**Hand-over after the visit to a university mechatronics lab**

The lab teaches robot kinematics and wants a six-axis Stewart platform (hexapod) that stands on a bench and moves real loads. Three other colleges asked for the same. We expect to sell 60 a year. It belongs in the middle of the market: cost matters, but it must not feel like a toy.

**Motion**
- Payload 30 kg, centred, on M6 threads in a 50 mm grid.
- From mid height, each alone: 40 mm up and down, 80 mm sideways, 15° of tilt, 15° of turn either way. Combined moves may be smaller.
- At least 35 mm/s vertically with the full load.
- It must hold its load when power is cut.

**Size**
- Bench area at rest 480 × 480 mm, without the mating plug; no higher than 570 mm at the top of its travel.
- At most 17 kg; staff carry it between rooms.
- It stands loose with a centred load, and can be bolted down with M6 screws.

**Control**
- It plugs into our existing cabinet through one 25-way D-sub cable. The cabinet offers 12 V DC, 30 A in all and 5 A for each of six motor channels, six 0 to 5 V inputs with a 5 V supply for sensors, and a 3.3 V I2C bus.
- It must know its pose at switch-on, without a reference run.
- The plate's own tilt and acceleration must be measured for exercises.
- A student's faulty program must not drive a leg into its end.

**Use**
- Dry indoor lab, about ten hours a week in term.
- A technician must be able to change a leg without soldering.

# The design

## What the moves ask of one leg

1. **Travel: 100 mm.** The foot joints stand 175 mm from the centre and the head joints 134 mm. At mid height the two crosses of a leg are 335 mm apart vertically and 95 mm horizontally, so the leg is 349 mm long.
   - Heave of ±40 mm takes it from 310 to 387 mm.
   - An 80 mm shift along its lean takes it to √(335² + 175²) = 378 mm.
   - Heave alone uses 77 mm, so a 75 mm stroke fails. With 100 mm the leg runs from 298 to 398 mm, and the controller keeps 2 mm clear of each end.

2. **Force: 170 N working, 525 N for the parts.** Payload and moving platform weigh 33.2 kg. At the bottom each leg carries 33.2 × 9.81 / 6 × 298/282 = 57 N. Shifted and tilted poses load the legs unevenly; I estimate 170 N at worst, still to be tested. Parts in the load path must bear the most that a leg can make at the 5 A limit: 525 N, at a friction of 0.09. Item 8 shows this for the thrust bearing; the universal joints' load rating and the other parts' stresses are still to be worked out.

## Keeping the plate stiff in all six directions

3. **Paired joints, with the head pairs turned 60° from the foot pairs.** Six parallel legs would let the plate slide sideways. Here every leg leans about 16° at mid height, and neighbours lean opposite ways.

4. **Push-rods, not cranks.** A crank for ±40 mm heave needs an arm of at least 40 mm. Its gearmotor would hold about 57 N × 0.04 m = 2.3 N m all day and, without a brake, let go when power is cut.

5. **Universal joints with one swivel.** Within the motion limits a leg stands up to 38° off the top plate's normal. Ordinary ball rod ends do not swing that far; the bought 28 mm universal joints work to 40°. The foot joint also turns in a double-row 3201 bearing, because the leg's side force acts 46 mm above the bearing's centre. The head stub is clamped. With both ends free, the leg could spin about itself; with both clamped, the platform would bind.

## Holding 30 kg without power, within 570 mm

6. **A Tr12 × 3 screw in an acetal nut.** A ball screw runs back under load and would need six brakes. The trapezoidal thread has a lead angle of 5.2° against a friction angle of 5.9° at a friction of 0.1. The price is an efficiency of 46%.

7. **The motor beside the screw.** In line, with the same gear stack, its 75 mm would put the top plate at about 589 mm. Side by side it reaches 512 mm.

8. **Two gear stages, 15:32 and 14:33, module 0.8.** The ratio is 5.03.
   - Speed: 4,000 rpm / 5.03 × 3 mm / 60 = 40 mm/s.
   - Force: 0.0504 N m × 5.03 × 0.95² × 0.463 × 2π / 0.003 m ≈ 221 N rated, against 170 N. At a friction of 0.12 it is still 200 N.
   - A double-row 30/6 bearing takes the thrust both ways: 525 N at the 5 A limit and a friction of 0.09, against 1.4 kN static.

## Knowing the pose, and stopping at the ends

9. **A ten-turn potentiometer on its own gear train.** An incremental encoder would need a reference run. The stroke uses 6.6 of the ten turns, or 0.84 to 4.16 V.

10. **Two switches in each motor circuit.** They open it at the stroke's ends whatever the controller says. A diode across each lets the leg back away; the diodes aren't in the model yet, and their room on the board must be shown. The nut's fin trips them; it runs in a slot of the tube beside the levers, and the motor plate and the cap hold the board, so no switch is set by hand.

11. **An inertial sensor under the top plate's centre**, in a pod that a peg lets go on only one way round. Its board and socket are drawn, the sensor chip not yet.

## Seven moving cables to one plug

12. Each leg has one 4.8 mm cable that hangs in a loop to a tie above the base, then enters a box behind one foot block. The sensor's lead joins them there. A clamp grips each sheath, and a keyed plug meets the distribution board, which carries the D-sub. Inside a leg, every wire plugs into a junction board.

## Making 60 platforms, 360 legs, a year

- **Plates:** 5 mm 6061, laser cut, then countersunk; the top one is also tapped. The base has two hand slots.
- **Blocks and gear case sections:** 6061, milled. 360 sets a year do not carry die-casting tools, so rooms and seats open toward the cutter.
- **Stubs, screw, rod, rod end, nut:** turned; the nut's key and fin are milled. Spigots are 13.97 mm for the joints' 14 mm hubs.
- **Gears:** hobbed, in acetal, bronze, brass and steel.
- **Tube:** 6063 extrusion, because its inner slots run the whole 158 mm. The faces that fit are milled.
- **Pod, connector box and clamp:** printed in PA12, without tools.
- **Boards:** FR4.
- **Bought:** motors, potentiometers, switches, universal joints, bearings, circlips, connectors and screws.

## Assembly and service

1. Pin the stubs into the joints; fit the swivel bearings in the foot blocks.
2. Build motor, screw and gears on the motor plate, grease them, and close the gear case.
3. Turn the screw until the potentiometer reads 8.18 kΩ. Run on the nut until the screw's tip stands 5.5 mm out. This phases the feedback.
4. Add rod, limit board, tube and cap. Plug in the wires, test both switches at low current, and close the cover.
5. Bolt on the joints, then screw the legs to the base and the top plate to the legs.
6. Fit the box, plug in and clamp the cables, and close the hood.

To change a leg, even one that no longer moves, the technician props the top plate, opens the hood and clamp, pulls one plug and cuts the tie. On the second leg the sensor's lead is unclipped too. Then the head block's four screws and the lower M6 cross bolt come out. The head joint moves to the new leg on the bench, and the leg is calibrated.

## Check against the brief

| Target | Verdict |
|---|---|
| 30 kg | To be tested: 170 N a leg estimated, against 221 N rated |
| Heave, shift, tilt, turn | Met: 49 mm, 100 mm, 20°, 20°, each alone |
| 35 mm/s | Met: 40 mm/s |
| Holds without power | To be tested under 30 kg; the margin is thin, and legs that creep would need brakes |
| 480 × 480 mm | Met: 423 × 430 mm |
| 570 mm high | Met: 512 mm |
| 17 kg | Met by estimate: 15 kg |
| Stands loose, bolts down | Met by estimate: the weight stays 85 mm inside the edge; six 6.6 mm holes |
| M6 grid | Met: 12 threads |
| Cabinet | Power and number of signals met: 6 × 2.4 = 14.4 A rated; all six at the 5 A limit take the full 30 A, with nothing to spare. Its pin layout must be asked for and matched, and its guard against bad poses is still to be settled |
| Pose at switch-on | Met |
| Plate's tilt and acceleration | Not shown: the I2C wiring is there, but a chip that measures both has to be chosen |
| Stops at a leg's ends | To be tested: the switches cut the motor, and the rod must then stop within 3.5 mm |
| Leg change without soldering | Met |
| Ten hours a week | Brush, nut and potentiometer wear to be tested; a year's travel has to be set against the potentiometer's rated turns |
| Middle price | Not costed: parts and tools have to be priced before release; the extrusion's die serves only 57 m of tube a year |

Trade-offs, of which the first two stay open:
- **Self-locking depends on the grease.** At a friction of 0.09 the friction angle is only 0.1° above the lead angle. Plain lithium grease is specified; a slippery one would leave the load to the motor's drag. By estimate that still holds 196 N a leg at a friction of 0.05, against 170 N.
- **No hard stop guards against bad poses.** The strokes alone would allow a turn of 90°, where the platform loses control, and poses in which the yokes meet. The controller must refuse them whatever a student's program asks: no pose may pass whose shares of the four motion limits in the table add up to more than 1. It must also cut all motor power if the potentiometers show the plate outside this rule. That program must not be able to change either check; whether the existing cabinet ensures this has to be settled before release. The model holds the poses that it shows to the rule, but a leg that it runs alone to its ends breaks it. The power cut is the cabinet's and isn't in the model.
- **The four motion limits share one budget.** Full tilt is there only at mid height.
- **Play** is about 0.3 mm a leg by estimate. Near the centre a payload takes it up one way, but in a wide shift some legs change from push to pull and will show it.
- **A load far off centre** needs the base bolted down.

design.py (build123d, millimetres) builds the pieces and their assembly, and ends with product, the parts list, where each made piece names the folder of its shop programs. Its other words: bodies: what moves as one, the first standing still; joins: how the copies of a body hold; joints: a tree, each at 0 in the pose drawn; loops: pins that close a linkage; couples: gears, screws, belts and cables; followers: pushed along until they touch; cables: drawn only; order: each copy with the way it comes from, and how far; show: about six seconds of the product at work; carries: the load of its use; yearly: how many are made in a year; spec: the ratings, loads, sizes and flows of such a product; drives: what moves each axis; tools: tool points with their payload. Part 1 of 4:

FILE: design.py
"""Desktop Stewart platform: six screw actuators between universal joints carry a top plate over a base."""

import math

from build123d import *


# ---- Plates and joint pattern
PLATE_T = 5
PLATE_CORNER, PLATE_EDGE = 3, 0.5
BASE_NEAR, BASE_FAR = 166, 200  # centre to the long and to the short edges
TOP_NEAR, TOP_FAR = 132, 161
FOOT_OUT, FOOT_SIDE = 169, 45  # a foot joint: out from the centre, and aside from the middle of its pair
HEAD_OUT, HEAD_SIDE = 131, 29
PAIRS = (90, 210, 330)  # directions of the foot pairs; the head pairs lie between them
HANDLE_IN, HANDLE_OUT, HANDLE_L = 113, 139, 78
HANDLE_R_IN, HANDLE_R_OUT = 6, 18
HANDLES = (30, 150)
BENCH_OUT, BENCH_SIDE, BENCH_D = 133, 62, 6.6
ARROW_L, ARROW_HEAD_L, ARROW_HEAD_W, ARROW_W, ARROW_DEPTH = 60, 18, 9, 2, 1
ARROWS = (90, 180)  # the controller's X and Y
GRID, GRID_M = 50, 6  # tapped payload holes
CROSS_H = 58  # plate to the centre of a universal joint
LEG = 396  # between the two crosses
STROKE, STROKE_LEFT = 100, 2
HOME = STROKE_LEFT - STROKE / 2
MOTOR_WAYS = (272, 205, 57, 35, 100, 109)  # where each leg's motor points
ROD_END_TURNS = (0, 28, 28, 28, 0, 0)  # where each rod end is locked on its thread
HEAD_BOLT_SIDES = (-1, 1, 1, 1, -1, 1)
CROSS_SWING = 40  # the joints' working angle
# The controller's workspace lies about the plate's mid height: the four shares of these limits add up to 1 at most, so full tilt needs mid height.
# In it, with 30 kg at the plate's centre, a leg carries 170 N at most, a cross leans 38 degrees at most and the weight stays 85 inside the base's edge;
# the singular yaw of 90 degrees is far outside.
MID_HEIGHT = -49
MOST_SHIFT, MOST_HEAVE, MOST_TILT, MOST_YAW = 100, 49, 20, 20
SOFT_STROKE = STROKE - 2 * STROKE_LEFT  # the controller keeps every leg 2 short of its stroke's ends, and so 1 or more short of its switches

# ---- Blocks
BLOCK_W, BLOCK_H, BLOCK_EDGE = 55, 30, 0.5
BLOCK_PITCH, BLOCK_M, BLOCK_TAP, BLOCK_MOUTH = 38, 5, 18, 6.5
BLOCK_CSK = 11.3  # for ISO 10642 M5
SET_M, SET_Z, FOOT_SET_L, HEAD_SET_L = 6, 12, 10, 20  # the foot's screw only rests on the bearing; the head's clamps the stub
SEAT_D = 32  # for bearing 3201
SEAT_TIGHT, JOURNAL_TIGHT = 0.02, 0.008  # tight bearing seats are N7 and m5
SWIVEL_BORE, SWIVEL_W, SWIVEL_RING = 12, 15.9, 18.4
SEAT_Z, SEAT_THROUGH = 4, 26
SEAT_GROOVE_D, SEAT_GROOVE_W = 33.7, 1.3  # DIN 472
HEAD_BORE = 16  # H7
LEAD_IN = 0.5

# ---- Universal joint 14 x 28 x 68, as sold, its hubs cross-drilled to order
YOKE_D, HUB_BORE = 28, 14  # bore H7
LEG_YOKE_L, BLOCK_YOKE_L = 32, 36  # from the cross to the hub's face
EAR_GAP, EAR_R, EAR_NECK, EAR_SLOPE, EAR_BLEND, EAR_BORE = 18, 6.5, 6, 50, 5.5, 8
SLOT_DEPTH, SLOT_R = 15, 5
BOLT_AT, BOLT_HOLE, BOLT_FLATS, BOLT_FLAT_TO = 24, 6.03, 27, 18  # the bolt's holes are reamed
CROSS_W, CROSS_T, CROSS_CORNER = 17.96, 12, 2
PIN_D, PIN_TO, PIN_DIMPLE, PIN_EDGE = 7.97, 13.8, 2, 0.3

# ---- Stubs
SPIGOT_D, SPIGOT_L = 13.97, 15.5  # every end that enters a hub
STUB_PIN_AT = 4
STUB_D, STUB_COLLAR_D, STUB_L = SWIVEL_BORE + JOURNAL_TIGHT, 17, 20.5
STUB_GROOVE_D, STUB_GROOVE_W = 11.5, 1.1  # DIN 471
HEAD_STUB_D, HEAD_WAIST_D, HEAD_WAIST_L = 15.97, 15, 7
HEAD_GROOVE_D = 15.2  # DIN 471; a circlip takes the leg's pull, so the set screw only keeps the motor's direction
HUB_Z = CROSS_H - BLOCK_YOKE_L  # the hub's face, above the plate
STUB_COLLAR_L = HUB_Z - SEAT_Z - SWIVEL_W

# ---- Actuator: z runs up the leg from the foot cross, x points to the motor
CASE_W, CASE_BACK, CASE_CORNER, CASE_BLEND, CASE_WALL, CASE_EDGE, COVER_EDGE = 40, 20, 8, 2, 2.5, 0.8, 0.5
COVER_Z, COVER_H, CASE_H, MOTOR_PLATE_T, GASKET_T = 35, 14.5, 35.5, 7, 0.5  # the gaskets as cut; the screws squeeze them by a seventh
CASE_Z = COVER_Z + COVER_H + GASKET_T
MOTOR_PLATE_Z = CASE_Z + CASE_H + GASKET_T
TUBE_Z = MOTOR_PLATE_Z + MOTOR_PLATE_T
CASE_SCREWS = ((-11.5, -15), (25, 16.2), (-11.5, 15), (25, -16.2))  # the first two have spigots
CASE_BOSS_R, COVER_BOSS_R, ROOM_R, GEAR_ROOM_R, CASE_SCREW_L = 3.5, 4, 4.2, 14.4, 55
SINK_D, SINK_DEPTH, TAP_MOUTH = 5.8, 3, 4  # the case screws' heads, ISO 4762 of 5.5 x 3, lie sunk in the cover, and their tips show in the motor plate
PILOT_D, PILOT_H, PILOT_SEAT_D = 4.95, 2, 5
LUG_D = 20
BULKHEAD_Z, BULKHEAD_TOP, POT_ROOM_X, POT_NUT_Z, POT_NUT_ROOM = 57, 63, 22, 61, 17
THRUST_Z, THRUST_D, THRUST_W, THRUST_THROUGH = 51.5, 17, 9, 14.5  # for the double-row angular bearing 30/6
THRUST_SEAT_D = THRUST_D - 0.01  # M7; it is pressed in and takes the thrust both ways
THRUST_GROOVE_D, THRUST_GROOVE_W = 17.8, 1.1  # DIN 472
GUIDE_D, GUIDE_W, GUIDE_THROUGH = 19, 6, 15  # for bearing 698
GUIDE_SEAT_D, GUIDE_ROOM = 19.03, 0.4  # F7; the 698 finds its place as the tail nut is drawn, then retaining compound sets
PIN_BOSS_D, GEAR_PIN_D, GEAR_PIN_L, GEAR_PIN_IN = 8, 3, 30, 3.5
GEAR_PIN_SEAT, GEAR_PIN_ROOM = 2.98, 1  # both its holes are blind
WIRE_WAY, WIRE_WAY_D = (-16.3, -5), 3.2  # the limit board's three wires run in the case's wall, apart from the gears
LEAD_ANGLES, LEAD_OUT, LEAD_HOLE = (-35, -55), 16.3, 2.4  # and so do the motor's two flying leads
CABLE_X, NOTCH_W = 36, 7
CABLE_Z = COVER_Z + COVER_H - NOTCH_W / 2
CABLE_D, WIRE_D, SIGNAL_D = 4.8, 1.3, 1
M2, M3, M3_CLEAR, M3_CSK, M3_SUNK = 2, 3, 3.4, 6.8, 0.04

# ---- Gears
MODULE, SHIFT, BACKLASH = 0.8, 0.3, 0.06
MOTOR_TEETH, WHEEL_TEETH, PINION_TEETH, OUTPUT_TEETH = 15, 32, 14, 33
CLUSTER_X = MODULE * (MOTOR_TEETH + WHEEL_TEETH) / 2
MOTOR_X = 2 * CLUSTER_X
PINION_W, PINION_SHANK_L, PINION_SHANK_D, PINION_BORE = 6.5, 4.5, 7.03, 3.05  # the shank has a straight knurl
WHEEL_W, WHEEL_BORE, IDLER_BORE = 4, 7, 6.95
OUTPUT_W, OUTPUT_HUB_D, OUTPUT_BORE = 5, 10, 6
MOTOR_PINION_W, MOTOR_PINION_BORE, POT_WHEEL_BORE = 5.5, 3.94, 5.92
SHAFT_FLAT = 0.5  # on the motor's and the potentiometer's shaft
SENSOR_PINION_W, SENSOR_HUB_D = 5.5, 8.5
KEY_W, KEY_L, KEY_SUNK, KEYWAY_TO = 2, 6, 1.2, 4  # DIN 6885
END_PLAY = 0.15
CLUSTER_Z = MOTOR_PLATE_Z - END_PLAY - PINION_W - PINION_SHANK_L
IDLER_Z = CLUSTER_Z - END_PLAY - PINION_W - PINION_SHANK_L
PIN_BOSS_TOP = IDLER_Z - END_PLAY
OUTPUT_Z, MOTOR_PINION_Z, POT_WHEEL_Z = 75.2, 80, 65.3  # wheels that overlap keep 0.7 between their faces, wherever the clusters float
OUTPUT_HUB_L = MOTOR_PLATE_Z - OUTPUT_Z - OUTPUT_W
KEY_Z = OUTPUT_Z + (OUTPUT_W + OUTPUT_HUB_L) / 2
GEAR_PIN_Z = MOTOR_PLATE_Z + GEAR_PIN_IN - GEAR_PIN_L
SENSOR_HUB_L = OUTPUT_Z - SENSOR_PINION_W - THRUST_Z - THRUST_W

# ---- Lead screw Tr12 x 3 (DIN 103), nut and rod
SCREW_D, SCREW_ROOT, LEAD, THREAD_ANGLE, THREAD_TIP = 12, 8.5, 3, 30, 1.05
SCREW_Z, TAIL_M, TAIL_THREAD_L, TAIL_D, JOURNAL_D = 43, 6, 10, 5.99, 8 + JOURNAL_TIGHT
THREAD_Z, SCREW_TOP = 111, 242
COLLAR_D, RELIEF_D, RUN_OUT = 10, 8, 6  # the tail nut draws both inner rings and both gears against the collar
THREAD_EDGE = (SCREW_D - RELIEF_D) / 2  # both ends of the thread are chamfered to below its root
JOURNAL_Z, COLLAR_Z = MOTOR_PLATE_Z + LEAD_IN, MOTOR_PLATE_Z + GUIDE_W
TIP_M, TIP_TAP, TIP_DRILL, TIP_GUIDE_D, TIP_GUIDE_T, TIP_GUIDE_BORE = 4, 8, 11, 15.6, 4, 4.5
NUT_MINOR, NUT_MAJOR, NUT_TIP, NUT_MOUTH = 9, 12.5, 0.97, 12.6  # a close thread, with 0.09 of end play, chamfered to past its root
NUT_D, NUT_HEAD_L, NUT_SPIGOT_L, NUT_BLEND = 24.7, 10, 12, 1.6
NUT_FLAT = 10.1  # it passes the switches and their board
NUT_KEY_W, NUT_KEY_TO = 5.6, 14.9
# The nut's fin stands 8.7 over the switches' holes, between their trip at 9.14 and their limit at 8.31. It runs in a slot of the tube just beside the levers,
# and the board is held at both ends by the face that carries the switches. Play of the fin 0.1, slot to board 0.15, switch on board 0.05: 8.4 to 9 at worst.
CAM_FACE, CAM_BACK, CAM_TO, CAM_PLAY = 5.2, 9.1, 18.3, 0.1
RAMP_L, RAMP_OFF, RAMP_FROM = 3.5, 0.3, 12  # at 45 degrees
ROD_D, ROD_BORE, ROD_L = 20, 16, 137.5
ROD_LEAD_ANGLE = 20  # the rod's end opens the wiper as the cap goes on, ISO 3601-2
ROD_LEAD_L = LEAD_IN / math.tan(math.radians(ROD_LEAD_ANGLE))
ROD_M, ROD_PITCH, ROD_TAP, ROD_RELIEF_D, ROD_RELIEF_L = 17, 1, 14, 15.6, 2
ROD_END_COLLAR, ROD_END_THREAD_L = 2, 10
LOCK_PIN_AT, LOCK_HOLES = 5.75, 12  # the rod is screwed home, then pinned to the nut by its nearest two holes, within 0.04 of home
ROD_TOP = LEG - LEG_YOKE_L - ROD_END_COLLAR
NUT_Z = ROD_TOP - ROD_L - NUT_HEAD_L

# ---- Tube and cap
TUBE_L, TUBE_R, TUBE_X, TUBE_FLAT, TUBE_CORNER = 158, 15, 2.5, 22.4, 1.5
TUBE_BORE, TUBE_WALL, TUBE_BACK_WALL, TUBE_BLEND = 25.2, 1.8, 2.2, 0.5
GROOVE_W, GROOVE_TO = 6, 15.4
SLOTS_TO, STRIP_SLOT_W = 18.8, 2.1  # two slots in the back wall take the nut's fin and one edge of the limit board
RIB_TO, RIB_T, LAND_TO = 16.5, 1, 13  # the fin runs between a rib and a land
TUBE_TOP = TUBE_Z + TUBE_L
TUBE_SCREW_AT = 6.5  # from either end
TUBE_SEAT_D, TONGUE_SEAT, TAB_SEAT, SEAT_OVER = 26, 18, 14.6, 0.5  # every face of the extrusion that fits is milled
END_FIT = 0.05  # between those faces and the plate or cap
TUBE_PILOT_D, TUBE_PILOT_H = TUBE_SEAT_D - 2 * END_FIT, 3
TONGUE_TO, TONGUE_FROM, TONGUE_W, TONGUE_H, TONGUE_BLEND = TONGUE_SEAT - END_FIT, 10.6, 6.6, 9.2, 2.2
SADDLE_W, SADDLE_H, SADDLE_SCREW_AT = 4, 5, 3  # the limit board is screwed to a saddle beside the plate's tongue
SADDLE_X = -TONGUE_FROM - SADDLE_W / 2
SADDLE_BLEND, SADDLE_NOTCH, SADDLE_TAP, SADDLE_DRILL = 1.6, 8, 5, 6
FORK_TO, FORK_FROM, FORK_DEPTH, FORK_JAW, FORK_TIGHT = 16.5, 11, 6, 1.2, 0.04  # a fork on the cap pinches its other end with a thin, springy jaw
TAB_ANGLE, TAB_FACE, TAB_T, TAB_FOOT, TAB_R, TAB_H, TAB_BLEND = 45, TAB_SEAT + END_FIT, 2.5, 4.5, 3, 12, 3.2
CAP_H, CAP_OVER, CAP_SPIGOT_L, CAP_BORE = 9, 0.3, 10, 20.2
WIPER_CORD, WIPER_GROOVE_D, WIPER_GROOVE_W, WIPER_AT = 2, 23.4, 2.6, 5  # O-ring 20 x 2

# ---- Motor
MOTOR_D, MOTOR_CAN_L, MOTOR_CAP_T, MOTOR_BOSS_D, MOTOR_BOSS_H = 38, 71.5, 2.5, 12, 4
MOTOR_WALL, MOTOR_SHIELD_T, MOTOR_PILOT_D, MOTOR_PILOT_L, MOTOR_SHAFT_D = 1.6, 3, 16, 4, 4
MOTOR_TIE, MOTOR_SCREW_L = 15, 80
MAGNET_Z, MAGNET_L, MAGNET_BORE, MAGNET_ARC, ARMATURE_D, COMMUTATOR_D = 22, 42, 25, 130, 24, 10
MOTOR_RPM, MOTOR_NM_PER_A, MOTOR_IDLE_A, MOTOR_RATED_A, DRIVER_LIMIT_A = 4000, 0.024, 0.3, 2.4, 5  # at 12 V
# Screw and gears run in lithium grease NLGI 2 without PTFE or MoS2, for a friction of 0.09 to 0.12 on acetal: there the screw locks itself.
# Should it fall to 0.05, the motor's drag still holds 196 N.
MESH_EFFICIENCY, SCREW_FRICTION = 0.95, 0.1
RATIO = WHEEL_TEETH / MOTOR_TEETH * OUTPUT_TEETH / PINION_TEETH
LEAD_SLOPE = math.atan(LEAD / (math.pi * (SCREW_D - LEAD / 2)))
SCREW_EFFICIENCY = math.tan(LEAD_SLOPE) / math.tan(LEAD_SLOPE + math.atan(SCREW_FRICTION / math.cos(math.radians(THREAD_ANGLE / 2))))
THRUST_PER_NM = RATIO * MESH_EFFICIENCY**2 * SCREW_EFFICIENCY * math.tau / (LEAD / 1000)
MOTOR_Z = TUBE_Z + GASKET_T
MOTOR_CAP_Z = MOTOR_Z + MOTOR_CAN_L + GASKET_T

# ---- Potentiometer and limit board
POT_D, POT_L, POT_M, POT_PITCH, POT_BUSH_L, POT_HOLE, POT_SHAFT_D, POT_SHAFT_L = 22.2, 18.6, 9, 0.75, 8, 9.1, 6, 20.6
POT_LUGS, POT_LUG_OUT = (8, 12, 16), 14  # below its mounting face; from its axis
POT_CW, POT_CCW, POT_SLIDER = POT_LUGS  # the track's ends take 5 V and ground; the slider is the rearmost lug
# The potentiometer is phased to the stroke as the drive nut goes on. The stroke then takes its turns 1.69 to 8.31 (0.84 to 4.16 V),
# and at the leg's hard stops it is still 1.3 turns from its own.
POT_TURNS, POT_PER_MM = 10, MOTOR_TEETH / WHEEL_TEETH * PINION_TEETH / OUTPUT_TEETH / LEAD
POT_PRESET = POT_TURNS / 2 - HOME * POT_PER_MM  # 8.18 turns, or 8.18 kilohm between the blue and the yellow lead
NUT_PRESET = SCREW_TOP - NUT_Z - NUT_HEAD_L - NUT_SPIGOT_L  # the screw's tip then stands 5.5 out of the nut
BOARD_T, STRIP_W, STRIP_X, STRIP_Y, STRIP_TAB_W, STRIP_PLAY = 1.6, 8.2, -14.5, -8, 6.8, 0.2
STRIP_FACE, STRIP_EAR_W, STRIP_EAR_L, STRIP_HOLE = STRIP_Y + BOARD_T, 8.8, 6, 2.2
STRIP_Z, STRIP_L = TUBE_Z + STRIP_PLAY, TUBE_L - CAP_SPIGOT_L + FORK_DEPTH - 3 * STRIP_PLAY
STRIP_SCREW = (SADDLE_SCREW_AT - STRIP_PLAY, SADDLE_X - STRIP_X)
SWITCH_OFF, SWITCH_PIN_HOLE = 0.4, 1.4  # from the board's middle toward the rod
TRIP_SHORT = 0.2  # at each end of the stroke a lever has tripped, and its tip is so far from the top of its ramp
WIRE_PADS = ((97.8, -1.9), (100.4, 2.3), (101, -0.3))  # drive A, drive B, motor A: up the leg, across the board
WIRE_PAD_HOLE = 1.1

# ---- Junction board, under the gear case: x points to the motor, z down the leg
JUNCTION_CORNERS = ((-13.5, 4), (-4, 16.9), (17, 16.9), (22, 5))  # one half
JUNCTION_BLEND, JUNCTION_BORE, JUNCTION_HOLE = 1, 13, 2.7
JUNCTION_SCREWS, JUNCTION_M, JUNCTION_TAP, JUNCTION_DRILL = ((-10.5, 0), (19, 2.1)), 2.5, 5.2, 6.2
PICO_LOCK = (2, 3, 3.45, 4.2, 2)  # Molex Pico-Lock 2.0: pitch, from the outer pin to the side, from the origin to back and mouth, height
JST_GH = (1.25, 2.25, 1.6, 2.45, 4.25)
PLUG_IN, PLUG_OUT, PLUG_WALL, PLUG_TIGHT = 3.5, 1, 0.25, 0.02
SOCKETS = {  # no plug fits another's socket: ways, series, place, and where the mouth faces
    "Cable": (6, PICO_LOCK, (11, -7.6), 0), "Limit": (4, PICO_LOCK, (11, 9.8), 0),
    "Motor": (2, PICO_LOCK, (1.6, 11.8), 180), "Potentiometer": (3, JST_GH, (2.8, -11.2), 180)}

# ---- Inertial sensor
POD_W, POD_D, POD_H, POD_PEAK, POD_TOP, POD_CORNER = 40, 36, 24, 31.5, 11, 5
POD_WALL, POD_EAR_X, POD_EAR_W, POD_EAR_T = 1.6, 25, 9, 3.5
POD_PEG_Y, POD_PEG_D, POD_PEG_L, POD_PEG_HOLE = 7, 2.9, 3, 3.2  # a peg beside one screw: the pod seats one way round only
POD_BOSS_D, POD_BOSS_Z, POD_PILOT, POD_PILOT_L = 6.5, 16.5, 2.3, 8.6
POD_CABLE_Z, SENSOR_CABLE_D = 12.5, 3.8
IMU_W, IMU_D, IMU_Y, IMU_PITCH, IMU_HOLE, IMU_CORNER = 32, 24, -3, 23, 3.2, 2.5
SOCKET_Y, SOCKET_PITCH, SOCKET_PIN_HOLE = 2, 2, 0.75  # JST PH
SOCKET_W, SOCKET_H, SOCKET_L, SOCKET_BACK, SENSOR_PLUG_L = 9.9, 4.8, 7.6, 1.4, 6.8  # JST PH

# ---- Harness
RELIEF_L, RELIEF_FLANGE, CLIP_H = 14, 1.2, 3.6
SHEATH_IN = CASE_WALL + 0.4 + RELIEF_FLANGE  # the leg cable's sheath ends at the strain relief's inner face
BUNDLE_D = 3 * CABLE_D + 0.4

# ---- Connector box, behind the second foot block: x points out from the block's face, z up from the plate
BOX_LEG, BOX_ASIDE = 1, 4  # its screw takes the place of this block's set screw, and lies so far from the box's middle
BOX_L, BOX_W, BOX_LOW, BOX_TOP, BOX_CORNER = 62, 59, -4.5, 13.8, 2
BOX_WALL, BOX_FLOOR, BOX_FRONT, BOX_PANEL, BOX_LEDGE, BOX_PLAY = 1.8, 1.6, 6, 1.5, 1.5, 0.3
LIMITER_D, LIMITER_L, LIMITER_HOLE = 9, 3, 9.2  # a steel sleeve takes the screw's force off the plastic
WASHER_D, WASHER_BORE, WASHER_T = 12, 6.4, 1.6  # ISO 7089
HOOD_T, HOOD_LIP_T, HOOD_LIP_H = 1.4, 1.4, 3
PILLAR_X, PILLAR_PITCH, PILLAR_D, PILLAR_SINK_D, PILLAR_SINK = 10.3, 47, 8, 6, 2.8
INSERT_D, FLOOR_INSERT_L, CLAMP_INSERT_L = 4, 3, 6  # heat-set, for M3

# ---- Cable clamp: a jaw of the box and two bars, drawn shut on two rows of cables; every cable has its own groove with two ribs
CLAMP_ROWS, CLAMP_END, CLAMP_W, CLAMP_Z, CLAMP_H = (10.5, 17), 25, 38, 14.5, 9
CLAMP_PITCH, CLAMP_SCREW_PITCH, CLAMP_SINK = 6.2, 30, 2.5
GRIP, GRIP_ROOM, GRIP_RIB_W, GRIP_RIBS = 0.8, 0.2, 1.2, (4.5, 7)  # the ribs squeeze each sheath to this share of its diameter
SHEATH_Z = CLAMP_Z - 1

# ---- Distribution board, in the connector box: a socket for each leg, in two rows, and one for the sensor
DIST_FROM, DIST_W, DIST_CORNER, DIST_HOLE, DIST_UNDER = BOX_FRONT + BOX_PLAY, 54.8, 1, 3.2, -0.6
DIST_ROWS, DIST_PITCH, DIST_LEGS = (27.5, 43), 18.2, (4, 5, 2, 6, 3, 1)  # the leg on each socket, in the order in which the cables leave the bundle
LEAD_SOCKET_X, LEAD_SOCKET_W, LEAD_SOCKET_BACK, LEAD_SOCKET_T, LEAD_SOCKET_H, LEAD_PLUG_H = 14.8, 8.25, 2.5, 4.25, 4.05, 5.7  # JST GH, upright

# ---- Angled D-sub plug, 25 ways, IEC 60807-3, and its jack posts, as sold
DSUB_FLANGE_W, DSUB_FLANGE_H, DSUB_FLANGE_T, DSUB_BODY_H, DSUB_BODY_L = 53, 12.5, 0.8, 10.5, 9.6
DSUB_SHELL_W, DSUB_SHELL_H, DSUB_SHELL_L, DSUB_SHELL_T, DSUB_SLOPE, DSUB_R = 39.8, 9.2, 6, 0.4, 10, 2.6
DSUB_PITCH, DSUB_ROWS, DSUB_PIN_D, DSUB_EDGE, DSUB_TAIL_D, DSUB_TAIL_L, DSUB_TAIL_HOLE = 2.77, 2.84, 1, 4.94, 0.7, 2.8, 1
DSUB_CUT_W, DSUB_CUT_H, DSUB_POSTS, DSUB_POST_HOLE, DSUB_LOCK_D = 41.1, 11.4, 47.04, 3.1, 3.1
POST_THREAD, POST_PITCH, POST_FLATS, POST_L, POST_STUD_L, POST_NUT_L = 2.85, 0.635, 4.75, 4.8, 5.5, 5  # 4-40 UNC
DSUB_Z, DIST_TO = DIST_UNDER + BOARD_T + DSUB_FLANGE_H / 2, BOX_L - BOX_PANEL - DSUB_FLANGE_T

# ---- Limit switch with lever, as sold
SWITCH_HX = -8.6  # lever's hinge along x
SWITCH_HY = 7.6  # lever's hinge above the mounting holes
SWITCH_REACH = 16  # lever's length from its hinge
SWITCH_LIFT = 12.5  # lever's slope at rest
SWITCH_SWING = 10.5  # lever's whole travel
SWITCH_WIDE = 3.6  # lever width
SWITCH_L = 19.8  # case length
SWITCH_H = 10.2  # case height
SWITCH_T = 6.4  # case thickness
SWITCH_BELOW = 2.9  # mounting holes above the case's foot
SWITCH_PITCH = 9.5  # between the mounting holes
SWITCH_HOLE = 2.35  # mounting hole
SWITCH_PX = -2.5  # plunger from the middle, along x
SWITCH_PD = 2  # plunger diameter
SWITCH_TX = [-8, 0.8, 8]  # terminals along x
SWITCH_TERM_W = 1.2  # terminal width
SWITCH_TERM_L = 2.4  # terminal length, clipped after soldering to stand 1.5 off the tube
SWITCH_TERM_T = 0.5  # terminal thickness
SWITCH_TIP = SWITCH_HX + SWITCH_REACH  # both levers' tips point to the nut
SWITCHES_Z = [NUT_Z + STROKE_LEFT + end + s * (TRIP_SHORT + SWITCH_TIP - RAMP_L) for end, s in ((-STROKE, -1), (NUT_HEAD_L, 1))]

# ---- Spring pin ISO 8752, as sold
STUB_PIN_D = 4  # nominal diameter: that of the drilled hole
STUB_PIN_L = 24  # length
STUB_PIN_WALL = 0.8  # wall thickness
STUB_PIN_CHAMFER = 0.75  # length of the tapered ends
STUB_PIN_SLOT = 0.48  # slot width, fitted

# ---- Grooved pin ISO 8746, as sold
LOCK_PIN_D = 2  # shank and drilled hole
LOCK_PIN_L = 3  # length under the head
LOCK_PIN_OVER = 2.15  # diameter over the ridges beside the grooves, before it is driven
LOCK_PIN_DK = 3.5  # head diameter
LOCK_PIN_K = 1.2  # head height
LOCK_PIN_C = 0.6  # length of the tapered tip

# ---- Strain relief bushing of the sensor lead, as sold
BUSHING_HOLE = 8  # panel hole, diameter
BUSHING_FLATS = 7.3  # panel hole, across its two flats
BUSHING_PANEL = 1.6  # thickest panel; the thinnest is 0.8
BUSHING_HEAD = 11  # head, largest width
BUSHING_HEAD_T = 4.8  # head stands out from the panel
BUSHING_LENGTH = 12  # length in all
BUSHING_CORD_W = 3.8  # cord width
BUSHING_CORD_H = 3.8  # cord height; equal to the width if round

PITCH = {2: 0.4, 2.5: 0.45, 3: 0.5, 4: 0.7, 5: 0.8, 6: 1}
CORE = {2: 1.6, 2.5: 2.05, 3: 2.5, 4: 3.3, 5: 4.2, 6: 5}  # tap drills
CLEAR = {3: 3.4, 4: 4.5, 5: 5.5, 6: 6.6}
UP = (Align.CENTER, Align.CENTER, Align.MIN)
DOWN = (Align.CENTER, Align.CENTER, Align.MAX)
SIDES = (-1, 1)


def polar(radius, angle, aside=0.0):
    a = math.radians(angle)
    return radius * math.cos(a) - aside * math.sin(a), radius * math.sin(a) + aside * math.cos(a)


BLOCK_HOLES = [(a * BLOCK_PITCH / 2, b * BLOCK_PITCH / 2) for a, b in ((1, 1), (-1, 1), (-1, -1), (1, -1))]
FOOT_SCREWS = [polar(FOOT_OUT + x, a, s * FOOT_SIDE + y) for a in PAIRS for s in SIDES for x, y in BLOCK_HOLES]
HEAD_SCREWS = [polar(HEAD_OUT + x, a + 60 * s, -s * HEAD_SIDE + y) for a in PAIRS for s in SIDES for x, y in BLOCK_HOLES]
BENCH_HOLES = [polar(BENCH_OUT, a + 60, s * BENCH_SIDE) for a in PAIRS for s in SIDES]
GRID_HOLES = [polar(out * GRID / 2, a, s * GRID / 2) for a in (0, 90, 180, 270) for out, s in ((1, 1), (3, -1), (3, 1))]
POD_SCREWS = [(s * POD_EAR_X, 0) for s in SIDES]
POD_KEY = (-POD_EAR_X, POD_PEG_Y)  # the peg's hole in the top plate
IMU_HOLES = [(s * IMU_PITCH / 2, 0) for s in SIDES]
SOCKET_PINS = [((k - 1.5) * SOCKET_PITCH, SOCKET_Y) for k in range(4)]
MOTOR_TIES = [(s * MOTOR_TIE, 0) for s in SIDES]
MOTOR_LEADS = [polar(LEAD_OUT, a) for a in LEAD_ANGLES]
LEAD_WAYS = [(MOTOR_X + x, y) for x, y in MOTOR_LEADS]
JUNCTION_TAPS = [(x, -y) for x, y in JUNCTION_SCREWS]  # as they lie in the gear case
SWITCH_PINS = [[(z - STRIP_Z - s * pin, SWITCH_OFF) for pin in SWITCH_TX] for z, s in zip(SWITCHES_Z, SIDES)]  # common, normally open, normally closed
LOCK_WAYS = [360 * k / LOCK_HOLES for k in range(LOCK_HOLES)]
PILLARS = [(PILLAR_X, s * PILLAR_PITCH / 2) for s in SIDES]
CLAMP_SCREWS = [(s * CLAMP_SCREW_PITCH / 2, CLAMP_Z + CLAMP_H / 2) for s in SIDES]
GROOVES = [(x, (k - 1.5) * CLAMP_PITCH, CABLE_D) for k in range(3) for x in CLAMP_ROWS] + [(CLAMP_ROWS[1], 1.5 * CLAMP_PITCH, SENSOR_CABLE_D)]
DIST_SOCKETS = [(x, k * DIST_PITCH) for k in (-1, 0, 1) for x in DIST_ROWS]
LEAD_SOCKET = (LEAD_SOCKET_X, DIST_PITCH / 2)
POSTS = [(s * DSUB_POSTS / 2, 0) for s in SIDES]
DSUB_PINS = [((k - (count - 1) / 2) * DSUB_PITCH, s * DSUB_ROWS / 2) for count, s in ((13, 1), (12, -1)) for k in range(count)]
DSUB_TAILS = [(DIST_TO - DSUB_EDGE - DSUB_ROWS / 2 - up, y) for y, up in DSUB_PINS]  # on the board, as are its two locks
DSUB_LOCKS = [(DIST_TO - DSUB_EDGE, y) for y, _ in POSTS]
TABS = [Plane((TUBE_X, 0, 0), x_dir=polar(1, s * TAB_ANGLE + 90), z_dir=polar(1, s * TAB_ANGLE)) for s in SIDES]
BACK = Plane((-CASE_BACK, 0, 0), x_dir=(0, -1, 0), z_dir=(-1, 0, 0))


# ---------------------------------------------------------------- shared sketches
def hexagon(near, far, turn):
    half = (2 * near - far) / math.sqrt(3)
    with BuildSketch() as outline:
        Polygon(*[polar(far, a + turn, s * half) for a in PAIRS for s in SIDES], align=None)
        fillet(outline.vertices(), PLATE_CORNER)
    return outline.sketch


def hand_slot():
    with BuildSketch() as slot:
        with Locations(((HANDLE_IN + HANDLE_OUT) / 2, 0)):
            Rectangle(HANDLE_OUT - HANDLE_IN, HANDLE_L)
        fillet(slot.vertices().group_by(Axis.X)[-1], HANDLE_R_OUT)
        fillet(slot.vertices().group_by(Axis.X)[0], HANDLE_R_IN)
    return slot.sketch


def arrow_path():
    """The middle of the groove that forms an arrow's shaft and head."""
    neck, half = ARROW_L - ARROW_HEAD_L, (ARROW_HEAD_W - ARROW_W) / 2
    return [(0, 0), (neck, 0), (neck, half), (ARROW_L, 0), (neck, -half), (neck, 0)]


def arrow():
    with BuildSketch() as mark:
        Polygon(*arrow_path()[2:5][::-1], align=None)
        offset(amount=ARROW_W / 2)
        SlotCenterPoint((arrow_path()[1][0] / 2, 0), (0, 0), ARROW_W)
    return mark.sketch


def turned(*profile):
    """The half section of a round piece, from (diameter, z) corners."""
    with BuildSketch(Plane.XZ) as half:
        Polygon(*[(d / 2, z) for d, z in profile], align=None)
    return half.sketch


def case_outline():
    with BuildSketch() as outline:
        with BuildLine():
            Polyline((MOTOR_X, CASE_W / 2), (-CASE_BACK, CASE_W / 2), (-CASE_BACK, -CASE_W / 2), (MOTOR_X, -CASE_W / 2))
            ThreePointArc((MOTOR_X, -CASE_W / 2), (MOTOR_X + CASE_W / 2, 0), (MOTOR_X, CASE_W / 2))
        make_face()
        chamfer(outline.vertices().group_by(Axis.X)[0], CASE_CORNER)
        fillet([v for v in outline.vertices() if v.X < 0], CASE_BLEND)
    return outline.sketch


def case_room(boss=CASE_BOSS_R):
    """The hollow of the cover and the gaskets, inside the walls and screw bosses."""
    half, back = CASE_W / 2 - CASE_WALL - ROOM_R, CASE_WALL + ROOM_R - CASE_BACK
    with BuildSketch() as room:
        with BuildLine():
            Polyline((MOTOR_X, half), (back, half), (back, -half), (MOTOR_X, -half))
            ThreePointArc((MOTOR_X, -half), (MOTOR_X + half, 0), (MOTOR_X, half))
        make_face()
        with Locations(*CASE_SCREWS):
            Circle(boss + ROOM_R, mode=Mode.SUBTRACT)
        offset(amount=ROOM_R)
    return room.sketch


def gear_room(start=-GEAR_ROOM_R):
    """A hollow of the gear case, from x = start to the round end; its walls are thick enough for the wire ways."""
    centre = start + GEAR_ROOM_R
    with BuildSketch() as room:
        with Locations(((centre + MOTOR_X) / 2, 0)):
            SlotCenterToCenter(MOTOR_X - centre, 2 * (GEAR_ROOM_R - ROOM_R))
        with Locations(*CASE_SCREWS):
            Circle(CASE_BOSS_R + ROOM_R, mode=Mode.SUBTRACT)
        offset(amount=ROOM_R)
    return room.sketch


def tube_flank(inset=0.0):
    """The tube's slanting side, inset from the outside: its front end, where it meets the round front, and its slope."""
    run = CASE_BACK + TUBE_X
    slope = math.asin(TUBE_R / math.hypot(run, TUBE_FLAT / 2)) - math.atan2(TUBE_FLAT / 2, run)
    x, y = polar(TUBE_R - inset, 90 + math.degrees(slope))
    return (TUBE_X + x, y), math.tan(slope)


def tube_outline(over=0.0):
    (x, y), slope = tube_flank(-over)
    back = -CASE_BACK - over
    half = y - (x - back) * slope
    with BuildSketch() as outline:
        with BuildLine():
            Polyline((x, y), (back, half), (back, -half), (x, -y))
            ThreePointArc((x, -y), (TUBE_X + TUBE_R + over, 0), (x, y))
        make_face()
        fillet(outline.vertices().group_by(Axis.X)[0], TUBE_CORNER + over)
    return outline.sketch


def tube_room():
    """The nut's bore, the groove for its key, and the channel with the slots for its fin and for the limit board."""
    (x, y), slope = tube_flank(TUBE_WALL)
    back, front = TUBE_BACK_WALL - CASE_BACK, -TUBE_BORE / 5
    rib, land = CAM_FACE - CAM_PLAY, CAM_BACK + CAM_PLAY
    under, over = (STRIP_Y + (BOARD_T + s * STRIP_SLOT_W) / 2 for s in SIDES)

    def flank(at, side):
        return at, side * (y - (x - at) * slope)

    with BuildSketch() as room:
        Polygon(flank(back, -1), flank(front, -1), flank(front, 1), flank(-LAND_TO, 1), (-LAND_TO, land), (-SLOTS_TO, land), (-SLOTS_TO, rib), (-RIB_TO, rib),
                (-RIB_TO, rib - RIB_T), (back, rib - RIB_T), (back, over), (-SLOTS_TO, over), (-SLOTS_TO, under), (back, under), align=None)
        fillet([v for v in room.vertices() if v.X < front - 1 and (abs(v.Y) > land - CAM_PLAY or v.X < -CAM_TO and v.Y > 0)], TUBE_BLEND)
        Circle(TUBE_BORE / 2)
        Rectangle(GROOVE_TO, GROOVE_W, align=(Align.MIN, Align.CENTER))
        fillet(room.vertices().group_by(Axis.X)[-2], NUT_BLEND)
        fillet(room.vertices().group_by(Axis.X)[-1], TUBE_BLEND)
    return room.sketch


def tongue_room():
    """What is milled from the tube's back wall, at both ends, for a tongue to bear on."""
    with BuildSketch() as room:
        with Locations((-TONGUE_SEAT, 0)):
            RectangleRounded(TONGUE_SEAT - TUBE_SEAT_D / 4, TONGUE_W + 2 * TONGUE_BLEND + 4 * END_FIT, TONGUE_BLEND, align=(Align.MIN, Align.CENTER))
    return room.sketch


def cap_spigot():
    """What enters the tube's upper end: a round pilot, a tongue that takes the rear screw, and the fork's wing."""
    jaw = STRIP_Y - FORK_JAW
    with BuildSketch() as spigot:
        Circle(TUBE_PILOT_D / 2)
        Polygon((0, TONGUE_W / 2), (-TONGUE_TO, TONGUE_W / 2), (-TONGUE_TO, -TONGUE_W / 2), (-FORK_TO, jaw), (0, jaw), align=None)
        fillet([v for v in spigot.vertices() if 1 - FORK_TO < v.X < 0], TONGUE_BLEND)
    return spigot.sketch


def fork_slot():
    """The slot in the cap's wing; it runs out at the back."""
    width = BOARD_T - FORK_TIGHT
    with BuildSketch() as slot:
        with Locations((-(CASE_BACK + FORK_FROM) / 2, STRIP_FACE - width / 2)):
            SlotCenterToCenter(CASE_BACK - FORK_FROM, width)
    return slot.sketch


def saddle_outline():
    """The motor plate's tongue, with the saddle for the limit board beside it."""
    with BuildSketch() as outline:
        with Locations((-TONGUE_FROM, 0)):
            Rectangle(TONGUE_TO - TONGUE_FROM, TONGUE_W, align=(Align.MAX, Align.CENTER))
        with Locations((SADDLE_X, STRIP_FACE)):
            Rectangle(SADDLE_W, TONGUE_W / 2 - STRIP_FACE, align=(Align.CENTER, Align.MIN))
        fillet(outline.vertices().group_by(Axis.Y)[1].sort_by(Axis.X)[-1], SADDLE_BLEND)
    return outline.sketch


def plate_pilot():
    """On the motor plate the pilot is notched for the limit board."""
    with BuildSketch() as notch:
        RectangleRounded(TUBE_R, TUBE_R, SADDLE_BLEND, align=Align.MAX)
    with BuildSketch() as pilot:
        Circle(TUBE_PILOT_D / 2)
        Rectangle(TONGUE_TO, TONGUE_W, align=(Align.MAX, Align.CENTER))
        fillet([v for v in pilot.vertices() if -TONGUE_TO + 1 < v.X < 0 < v.Y], TONGUE_BLEND)
        add(saddle_outline())
        with Locations((-SADDLE_NOTCH, STRIP_FACE)):
            add(notch.sketch, mode=Mode.SUBTRACT)
    return pilot.sketch


def tab_outline():
    """A tab that holds the tube: x across it, y up from the motor plate."""
    top = TAB_H - TAB_R
    flank = math.degrees(math.acos(TAB_R / math.hypot(TAB_FOOT, top)) - math.atan2(top, TAB_FOOT))
    x, y = polar(TAB_R, flank)
    wide = TAB_FOOT + TAB_BLEND
    with BuildSketch() as outline:
        with BuildLine():
            FilletPolyline((wide, 0), (TAB_FOOT, 0), (x, top + y), radius=TAB_BLEND)
            ThreePointArc((x, top + y), (0, TAB_H), (-x, top + y))
            FilletPolyline((-x, top + y), (-TAB_FOOT, 0), (-wide, 0), radius=TAB_BLEND)
            Polyline((-wide, 0), (-wide, -1), (wide, -1), (wide, 0))
        make_face()
    return outline.sketch


def ear_outline(length):
    """A yoke seen along its pin: the round ear, its neck, and the slopes that let the other yoke swing."""
    out = YOKE_D / 2 + 1
    foot = -EAR_NECK - (out - EAR_R) * math.tan(math.radians(EAR_SLOPE))
    with BuildSketch() as outline:
        with BuildLine():
            FilletPolyline((out, foot), (EAR_R, -EAR_NECK), (EAR_R, 0), radius=EAR_BLEND)
            ThreePointArc((EAR_R, 0), (0, EAR_R), (-EAR_R, 0))
            FilletPolyline((-EAR_R, 0), (-EAR_R, -EAR_NECK), (-out, foot), radius=EAR_BLEND)
            Polyline((-out, foot), (-out, -length), (out, -length), (out, foot))
        make_face()
    return outline.sketch


def nut_outline():
    with BuildSketch() as outline:
        Circle(NUT_D / 2)
        with Locations((-NUT_FLAT, 0)):
            Rectangle(NUT_D, NUT_D, align=(Align.MAX, Align.CENTER), mode=Mode.SUBTRACT)
        Rectangle(NUT_KEY_TO, NUT_KEY_W, align=(Align.MIN, Align.CENTER))
        with Locations((0, CAM_FACE)):
            Rectangle(CAM_TO, CAM_BACK - CAM_FACE, align=(Align.MAX, Align.MIN))
        fillet([v for v in outline.vertices() if 1 - CAM_TO < v.X < NUT_KEY_TO - 1 and v.Y > -NUT_KEY_W], NUT_BLEND)
    return outline.sketch


def dee(width, height):
    """The outline of a D-sub shell, its long side up."""
    with BuildSketch() as outline:
        Trapezoid(width + 1, height, 90 - DSUB_SLOPE, rotation=180)
        fillet(outline.vertices(), DSUB_R)
    return outline.sketch


def tip_diameter(teeth, shift):
    return MODULE * (teeth + 2 + 2 * shift)


def gear_outline(teeth, shift):
    """Involute teeth of 20 degrees, the first on the x axis."""
    pressure, pitch = math.radians(20), MODULE * teeth / 2
    base, tip = pitch * math.cos(pressure), tip_diameter(teeth, shift) / 2
    root = tip - 2.25 * MODULE
    thick = MODULE * (math.pi / 2 + 2 * shift * math.tan(pressure)) - BACKLASH

    def half(radius):
        roll = math.acos(min(base / radius, 1))
        return math.degrees(thick / (2 * pitch) + math.tan(pressure) - pressure - math.tan(roll) + roll)

    flank = (base, (base + tip) / 2, tip)
    with BuildSketch() as tooth:
        with BuildLine():
            for s in SIDES:
                ThreePointArc(*[polar(r, s * half(r)) for r in flank])
            ThreePointArc(*[polar(tip, s * half(tip)) for s in (-1, 0, 1)])
            Polyline(polar(base, half(base)), polar(root - 0.5, half(base)), polar(root - 0.5, -half(base)), polar(base, -half(base)))
        make_face()
    with BuildSketch() as outline:
        Circle(root)
        with PolarLocations(0, teeth):
            add(tooth.sketch)
    return outline.sketch


def thread_turn(floor, mouth, tip):
    """One turn of a trapezoidal groove, between the diameters of its floor and its mouth; it starts on the x axis at z = 0."""
    wide = tip / 2 + abs(mouth - floor) / 2 * math.tan(math.radians(THREAD_ANGLE / 2))
    with BuildPart() as groove:
        with BuildLine() as path:
            Helix(LEAD, LEAD, floor / 2)
        sweep(turned((floor, -tip / 2), (mouth, -wide), (mouth, wide), (floor, tip / 2)), path.line, is_frenet=True)
    return groove.part


def bore_profile(d, z0, z1, lead=LEAD_IN):
    """A bore with a lead-in at both mouths, from the top down."""
    return (d + 2 * lead, z1), (d, z1 - lead), (d, z0 + lead), (d + 2 * lead, z0)


def spigot_profile(z):
    """The end that enters a yoke's hub, from its shoulder at z."""
    return (SPIGOT_D, z), (SPIGOT_D, z + SPIGOT_L - LEAD_IN), (SPIGOT_D - 2 * LEAD_IN, z + SPIGOT_L), (0, z + SPIGOT_L)


# ---------------------------------------------------------------- plates and blocks
def make_base_plate():
    with BuildPart() as plate:
        with BuildSketch():
            add(hexagon(BASE_NEAR, BASE_FAR, 0))
            for way in HANDLES:
                add(hand_slot(), rotation=way, mode=Mode.SUBTRACT)
        extrude(amount=PLATE_T)
        chamfer(plate.edges().filter_by(Plane.XY), PLATE_EDGE)
        with Locations(*BENCH_HOLES):
            Hole(BENCH_D / 2)
        with Locations(*[Location((x, y, 0), (180, 0, 0)) for x, y in FOOT_SCREWS]):
            CounterSinkHole(CLEAR[BLOCK_M] / 2, BLOCK_CSK / 2, counter_sink_angle=90)
        with BuildSketch(Plane.XY.offset(PLATE_T)):
            for way in ARROWS:
                add(arrow(), rotation=way)
        extrude(amount=-ARROW_DEPTH, mode=Mode.SUBTRACT)
    return plate.part


def make_top_plate():
    with BuildPart() as plate:
        extrude(hexagon(TOP_NEAR, TOP_FAR, 60), PLATE_T)
        chamfer(plate.edges().filter_by(Plane.XY), PLATE_EDGE)
        with Locations(*[(x, y, PLATE_T) for x, y in HEAD_SCREWS]):
            CounterSinkHole(CLEAR[BLOCK_M] / 2, BLOCK_CSK / 2, counter_sink_angle=90)
        with Locations(*GRID_HOLES):
            Hole(GRID_M / 2)
        with Locations(*POD_SCREWS):
            Hole(M3 / 2)
        with Locations(POD_KEY):
            Hole(POD_PEG_HOLE / 2)
    return plate.part


def block(*bore):
    """A red block: z = 0 lies on its plate, and the set screw faces +x. Its bore begins above the room for the stub's circlip."""
    mouth, room = bore[-1][0], ((SEAT_THROUGH + 2 * LEAD_IN, 0), (SEAT_THROUGH, LEAD_IN), (SEAT_THROUGH, SEAT_Z))
    with BuildPart() as body:
        Box(BLOCK_W, BLOCK_W, BLOCK_H, align=UP)
        chamfer(body.edges().filter_by(Axis.Z), BLOCK_EDGE)
        chamfer(body.edges().group_by(Axis.Z)[0] + body.edges().group_by(Axis.Z)[-1], BLOCK_EDGE)
        revolve(turned((0, 0), *room, *bore, (mouth, BLOCK_H - LEAD_IN), (mouth + 2 * LEAD_IN, BLOCK_H), (0, BLOCK_H)), mode=Mode.SUBTRACT)
        with Locations(*[(x, y, BLOCK_H) for x, y in BLOCK_HOLES]):
            CounterSinkHole(CORE[BLOCK_M] / 2, BLOCK_MOUTH / 2, counter_sink_angle=90)
        with Locations(*BLOCK_HOLES):
            Cylinder(BLOCK_M / 2, BLOCK_TAP, align=UP, mode=Mode.SUBTRACT)
        with Locations(Location((BLOCK_W / 2, 0, SET_Z), (0, 90, 0))):
            CounterSinkHole(SET_M / 2, SET_M / 2 + LEAD_IN, BLOCK_W / 2, 90)
    return body.part


def make_foot_block():
    groove, seat = SEAT_Z + SWIVEL_W, SEAT_D - SEAT_TIGHT
    return block((seat, SEAT_Z), (seat, groove), (SEAT_GROOVE_D, groove), (SEAT_GROOVE_D, groove + SEAT_GROOVE_W), (seat, groove + SEAT_GROOVE_W))


def make_head_block():
    return block((HEAD_BORE, SEAT_Z), (HEAD_BORE, HUB_Z - LEAD_IN), (HEAD_BORE + 2 * LEAD_IN, HUB_Z), (SEAT_D, HUB_Z))


def stub(*shank):
    """z = 0 is the face of the yoke's hub."""
    with BuildPart() as shaft:
        revolve(turned(*shank, *spigot_profile(0)))
        with Locations(Location((0, 0, STUB_PIN_AT), (90, 0, 0))):
            Hole(STUB_PIN_D / 2)
    return shaft.part


def stub_end(d, groove_d):
    """The end of a stub, with its lead-in and the groove for its circlip."""
    groove = SEAT_Z - HUB_Z
    return ((0, -STUB_L), (d - 2 * LEAD_IN, -STUB_L), (d, LEAD_IN - STUB_L), (d, groove - STUB_GROOVE_W), (groove_d, groove - STUB_GROOVE_W),
            (groove_d, groove), (d, groove))


def make_foot_stub():
    return stub(*stub_end(STUB_D, STUB_GROOVE_D), (STUB_D, -STUB_COLLAR_L), (STUB_COLLAR_D, -STUB_COLLAR_L), (STUB_COLLAR_D, 0))


def make_head_stub():
    low, high = (SET_Z - HUB_Z + s * HEAD_WAIST_L / 2 for s in SIDES)
    return stub(*stub_end(HEAD_STUB_D, HEAD_GROOVE_D), (HEAD_STUB_D, low), (HEAD_WAIST_D, low), (HEAD_WAIST_D, high), (HEAD_STUB_D, high), (HEAD_STUB_D, 0))

# ---------------------------------------------------------------- universal joint, bought
def yoke(length):
    """The origin is the centre of the joint; the ears' pins lie along y, and the hub points down."""
    with BuildPart() as fork:
        revolve(turned((HUB_BORE + 2 * LEAD_IN, -length), (YOKE_D - 2 * LEAD_IN, -length), (YOKE_D, LEAD_IN - length), (YOKE_D, EAR_R + 1),
                       (HUB_BORE, EAR_R + 1), (HUB_BORE, LEAD_IN - length)))
        extrude(Plane.XZ * ear_outline(length + 1), YOKE_D, both=True, mode=Mode.INTERSECT)
        with BuildSketch(Plane.YZ):
            RectangleRounded(EAR_GAP, 2 * SLOT_DEPTH, SLOT_R)
        extrude(amount=YOKE_D, both=True, mode=Mode.SUBTRACT)
        with Locations(Plane.XZ):
            Hole(EAR_BORE / 2)
    return fork.part


def make_block_yoke():
    with BuildPart() as fork:
        add(yoke(BLOCK_YOKE_L))
        with Locations(Location((0, 0, STUB_PIN_AT - BLOCK_YOKE_L), (90, 0, 0))):
            Hole(STUB_PIN_D / 2)
    return fork.part


def make_leg_yoke():
    with BuildPart() as fork:
        add(yoke(LEG_YOKE_L))
        with Locations(Location((0, 0, -BOLT_AT), (90, 0, 0))):
            Hole(BOLT_HOLE / 2)
        with BuildSketch(Plane.YZ):  # flats under the bolt's head and nut
            with Locations(*[(s * (BOLT_FLATS / 2 + SLOT_R), -LEG_YOKE_L) for s in SIDES]):
                SlotCenterToCenter(2 * (LEG_YOKE_L - BOLT_FLAT_TO), 2 * SLOT_R, rotation=90)
        extrude(amount=YOKE_D, both=True, mode=Mode.SUBTRACT)
    return fork.part


def make_cross_block():
    """The centre block with its four pins."""
    pin = turned((0, 0), (PIN_D, 0), (PIN_D, PIN_TO - PIN_EDGE), (PIN_D - 2 * PIN_EDGE, PIN_TO), (PIN_DIMPLE, PIN_TO), (0, PIN_TO - PIN_DIMPLE / 2))
    with BuildPart() as cross:
        Box(CROSS_W, CROSS_W, CROSS_T)
        chamfer(cross.edges().filter_by(Axis.Z), CROSS_CORNER)
        one = revolve(pin, mode=Mode.PRIVATE)
        with PolarLocations(0, 4):
            add(one, rotation=(0, 90, 0))
    return cross.part


# ---------------------------------------------------------------- gear case
def make_rear_cover():
    shoulder = LEG_YOKE_L - COVER_Z
    with BuildPart() as cover:
        extrude(case_outline(), COVER_H)
        chamfer(cover.edges().group_by(Axis.Z)[0], COVER_EDGE)
        extrude(Pos(0, 0, CASE_WALL) * case_room(COVER_BOSS_R), COVER_H, mode=Mode.SUBTRACT)
        with Locations((CABLE_X, CASE_W / 2, COVER_H)):
            Box(NOTCH_W, 3 * CASE_WALL, 2 * NOTCH_W, mode=Mode.SUBTRACT)
        with BuildSketch(Plane.XY.offset(COVER_H)):
            with Locations(*CASE_SCREWS[:2]):
                Circle(PILOT_D / 2)
        extrude(amount=PILOT_H)
        chamfer(cover.edges().group_by(Axis.Z)[-1], PIN_EDGE)
        revolve(turned((0, 0), (LUG_D, 0), (LUG_D, shoulder), *[(d, shoulder - z) for d, z in spigot_profile(0)]))
        with Locations(*CASE_SCREWS):
            Hole(M3_CLEAR / 2)
            Cylinder(SINK_D / 2, SINK_DEPTH, align=UP, mode=Mode.SUBTRACT)
        with Locations(Location((0, 0, BOLT_AT - COVER_Z), (90, 0, 0))):
            Hole(BOLT_HOLE / 2)
    return cover.part


def make_gear_case():
    under, over, seat = BULKHEAD_Z - CASE_Z, BULKHEAD_TOP - CASE_Z, THRUST_Z - CASE_Z
    groove = seat + THRUST_W
    with BuildPart() as case:
        extrude(case_outline(), CASE_H)
        extrude(Pos(0, 0, over) * gear_room(), CASE_H, mode=Mode.SUBTRACT)
        extrude(gear_room(POT_ROOM_X), under, mode=Mode.SUBTRACT)
        with Locations((CLUSTER_X, 0, over)):
            Cylinder(PIN_BOSS_D / 2, PIN_BOSS_TOP - BULKHEAD_TOP, align=UP)
        with Locations((CLUSTER_X, 0, GEAR_PIN_Z - GEAR_PIN_ROOM - CASE_Z)):
            Cylinder(PINION_BORE / 2, GEAR_PIN_L, align=UP, mode=Mode.SUBTRACT)
        revolve(turned((0, 0), (THRUST_THROUGH, 0), (THRUST_THROUGH, seat), (THRUST_SEAT_D, seat), (THRUST_SEAT_D, groove), (THRUST_GROOVE_D, groove),
                       (THRUST_GROOVE_D, groove + THRUST_GROOVE_W), (THRUST_SEAT_D, groove + THRUST_GROOVE_W), (THRUST_SEAT_D, over - PIN_EDGE),
                       (THRUST_SEAT_D + 2 * PIN_EDGE, over), (0, over)), mode=Mode.SUBTRACT)
        with Locations((MOTOR_X, 0, over)):
            CounterBoreHole(POT_HOLE / 2, POT_NUT_ROOM / 2, BULKHEAD_TOP - POT_NUT_Z)
        for d, places in ((LEAD_HOLE, LEAD_WAYS), (WIRE_WAY_D, [WIRE_WAY])):
            bore = revolve(turned((0, 0), (0, CASE_H), *bore_profile(d, 0, CASE_H, PIN_EDGE)), mode=Mode.PRIVATE)
            with Locations(*places):
                add(bore, mode=Mode.SUBTRACT)
        with Locations(*JUNCTION_TAPS):
            Cylinder(CORE[JUNCTION_M] / 2, JUNCTION_DRILL, align=UP, mode=Mode.SUBTRACT)
            Cylinder(JUNCTION_M / 2, JUNCTION_TAP, align=UP, mode=Mode.SUBTRACT)
        with Locations(*CASE_SCREWS[:2]):
            Hole(PILOT_SEAT_D / 2)
        with Locations(*CASE_SCREWS[2:]):
            Hole(M3_CLEAR / 2)
    return case.part


def make_case_gasket():
    with BuildPart() as gasket:
        with BuildSketch():
            add(case_outline())
            add(case_room(), mode=Mode.SUBTRACT)
            with Locations(*CASE_SCREWS[:2]):
                Circle(PILOT_SEAT_D / 2, mode=Mode.SUBTRACT)
            with Locations(*CASE_SCREWS[2:]):
                Circle(M3_CLEAR / 2, mode=Mode.SUBTRACT)
        extrude(amount=GASKET_T)
    return gasket.part


def make_motor_plate():
    top = MOTOR_PLATE_T
    with BuildPart() as plate:
        extrude(case_outline(), top)
        chamfer(plate.edges().group_by(Axis.Z)[-1], CASE_EDGE)
        extrude(Pos(0, 0, top) * plate_pilot(), TUBE_PILOT_H)
        extrude(Pos(0, 0, top) * saddle_outline(), SADDLE_H)
        with Locations((-TONGUE_FROM, 0, top)):
            Box(TONGUE_TO - TONGUE_FROM, TONGUE_W, TONGUE_H, align=(Align.MAX, Align.CENTER, Align.MIN))
        chamfer(plate.edges().group_by(Axis.Z)[-1], LEAD_IN)
        for tab in TABS:
            extrude(Pos(0, 0, top) * (tab.offset(TAB_FACE) * tab_outline()), TAB_T)
            with Locations(tab.offset(TAB_FACE).location * Pos(0, top + TUBE_SCREW_AT)):
                Cylinder(M3_CLEAR / 2, TAB_T, align=UP, mode=Mode.SUBTRACT)
        with Locations(BACK.location * Pos(0, top + TUBE_SCREW_AT)):
            Cylinder(M3 / 2, CASE_BACK - TONGUE_FROM, align=DOWN, mode=Mode.SUBTRACT)
        with Locations(Location((SADDLE_X, STRIP_FACE, top + SADDLE_SCREW_AT), (90, 0, 0))):
            Cylinder(CORE[M2] / 2, SADDLE_DRILL, align=DOWN, mode=Mode.SUBTRACT)
            Cylinder(M2 / 2, SADDLE_TAP, align=DOWN, mode=Mode.SUBTRACT)
        with Locations(*CASE_SCREWS[:2]):
            Cylinder(PILOT_D / 2, PILOT_H, align=DOWN)
        chamfer(plate.edges().group_by(Axis.Z)[0], PIN_EDGE)
        with Locations(*[(x, y, top) for x, y in CASE_SCREWS]):
            CounterSinkHole(M3 / 2, TAP_MOUTH / 2, counter_sink_angle=90)
        revolve(turned((0, 0), (GUIDE_SEAT_D + 2 * PIN_EDGE, 0), (GUIDE_SEAT_D, PIN_EDGE), (GUIDE_SEAT_D, GUIDE_W + GUIDE_ROOM),
                       (GUIDE_THROUGH, GUIDE_W + GUIDE_ROOM), (GUIDE_THROUGH, top + TUBE_PILOT_H), (0, top + TUBE_PILOT_H)), mode=Mode.SUBTRACT)
        with Locations((MOTOR_X, 0)):
            Hole(MOTOR_PILOT_D / 2)
            with Locations(*MOTOR_TIES):
                Hole(M3 / 2)
        with Locations(*[(x, y, top) for x, y in LEAD_WAYS]):
            CounterSinkHole(LEAD_HOLE / 2, LEAD_HOLE / 2 + PIN_EDGE, counter_sink_angle=90)
        with Locations((CLUSTER_X, 0)):
            Cylinder(GEAR_PIN_SEAT / 2, GEAR_PIN_IN + GEAR_PIN_ROOM, align=UP, mode=Mode.SUBTRACT)
        for d, places in ((LEAD_HOLE, LEAD_WAYS), (WIRE_WAY_D, [WIRE_WAY])):
            with Locations(*[Location((x, y, 0), (180, 0, 0)) for x, y in places]):
                CounterSinkHole(d / 2, d / 2 + PIN_EDGE, counter_sink_angle=90)
    return plate.part


# ---------------------------------------------------------------- gears
def gear(teeth, shift, width, bore, hub_d=0, hub_l=0):
    """Teeth from z = 0 to width; a hub stands above them."""
    with BuildPart() as wheel:
        extrude(gear_outline(teeth, shift), width)
        if hub_l:
            top = width + hub_l
            revolve(turned((0, width), (hub_d, width), (hub_d, top - PIN_EDGE), (hub_d - 2 * PIN_EDGE, top), (0, top)))
        revolve(turned((0, 0), (0, width + hub_l), *bore_profile(bore, 0, width + hub_l, PIN_EDGE)), mode=Mode.SUBTRACT)
    return wheel.part


def flatted(bore):
    """A round section with a flat on its +x side."""
    with BuildSketch() as section:
        Circle(bore / 2)
        with Locations((bore / 2 - SHAFT_FLAT, 0)):
            Rectangle(bore, bore, align=(Align.MIN, Align.CENTER), mode=Mode.SUBTRACT)
    return section.sketch


def flatted_gear(teeth, shift, width, bore):
    """A plastic gear that is driven by the flat of its shaft."""
    with BuildPart() as wheel:
        extrude(gear_outline(teeth, shift), width)
        extrude(flatted(bore), width, mode=Mode.SUBTRACT)
        revolve(turned((0, 0), (0, width), *bore_profile(bore - 2 * SHAFT_FLAT - PIN_EDGE, 0, width, SHAFT_FLAT + 1.5 * PIN_EDGE)), mode=Mode.SUBTRACT)
    return wheel.part


def make_motor_pinion():
    return flatted_gear(MOTOR_TEETH, SHIFT, MOTOR_PINION_W, MOTOR_PINION_BORE)


def make_cluster_wheel():
    return gear(WHEEL_TEETH, -SHIFT, WHEEL_W, WHEEL_BORE)


def make_cluster_pinion():
    return gear(PINION_TEETH, SHIFT, PINION_W, PINION_BORE, PINION_SHANK_D, PINION_SHANK_L)
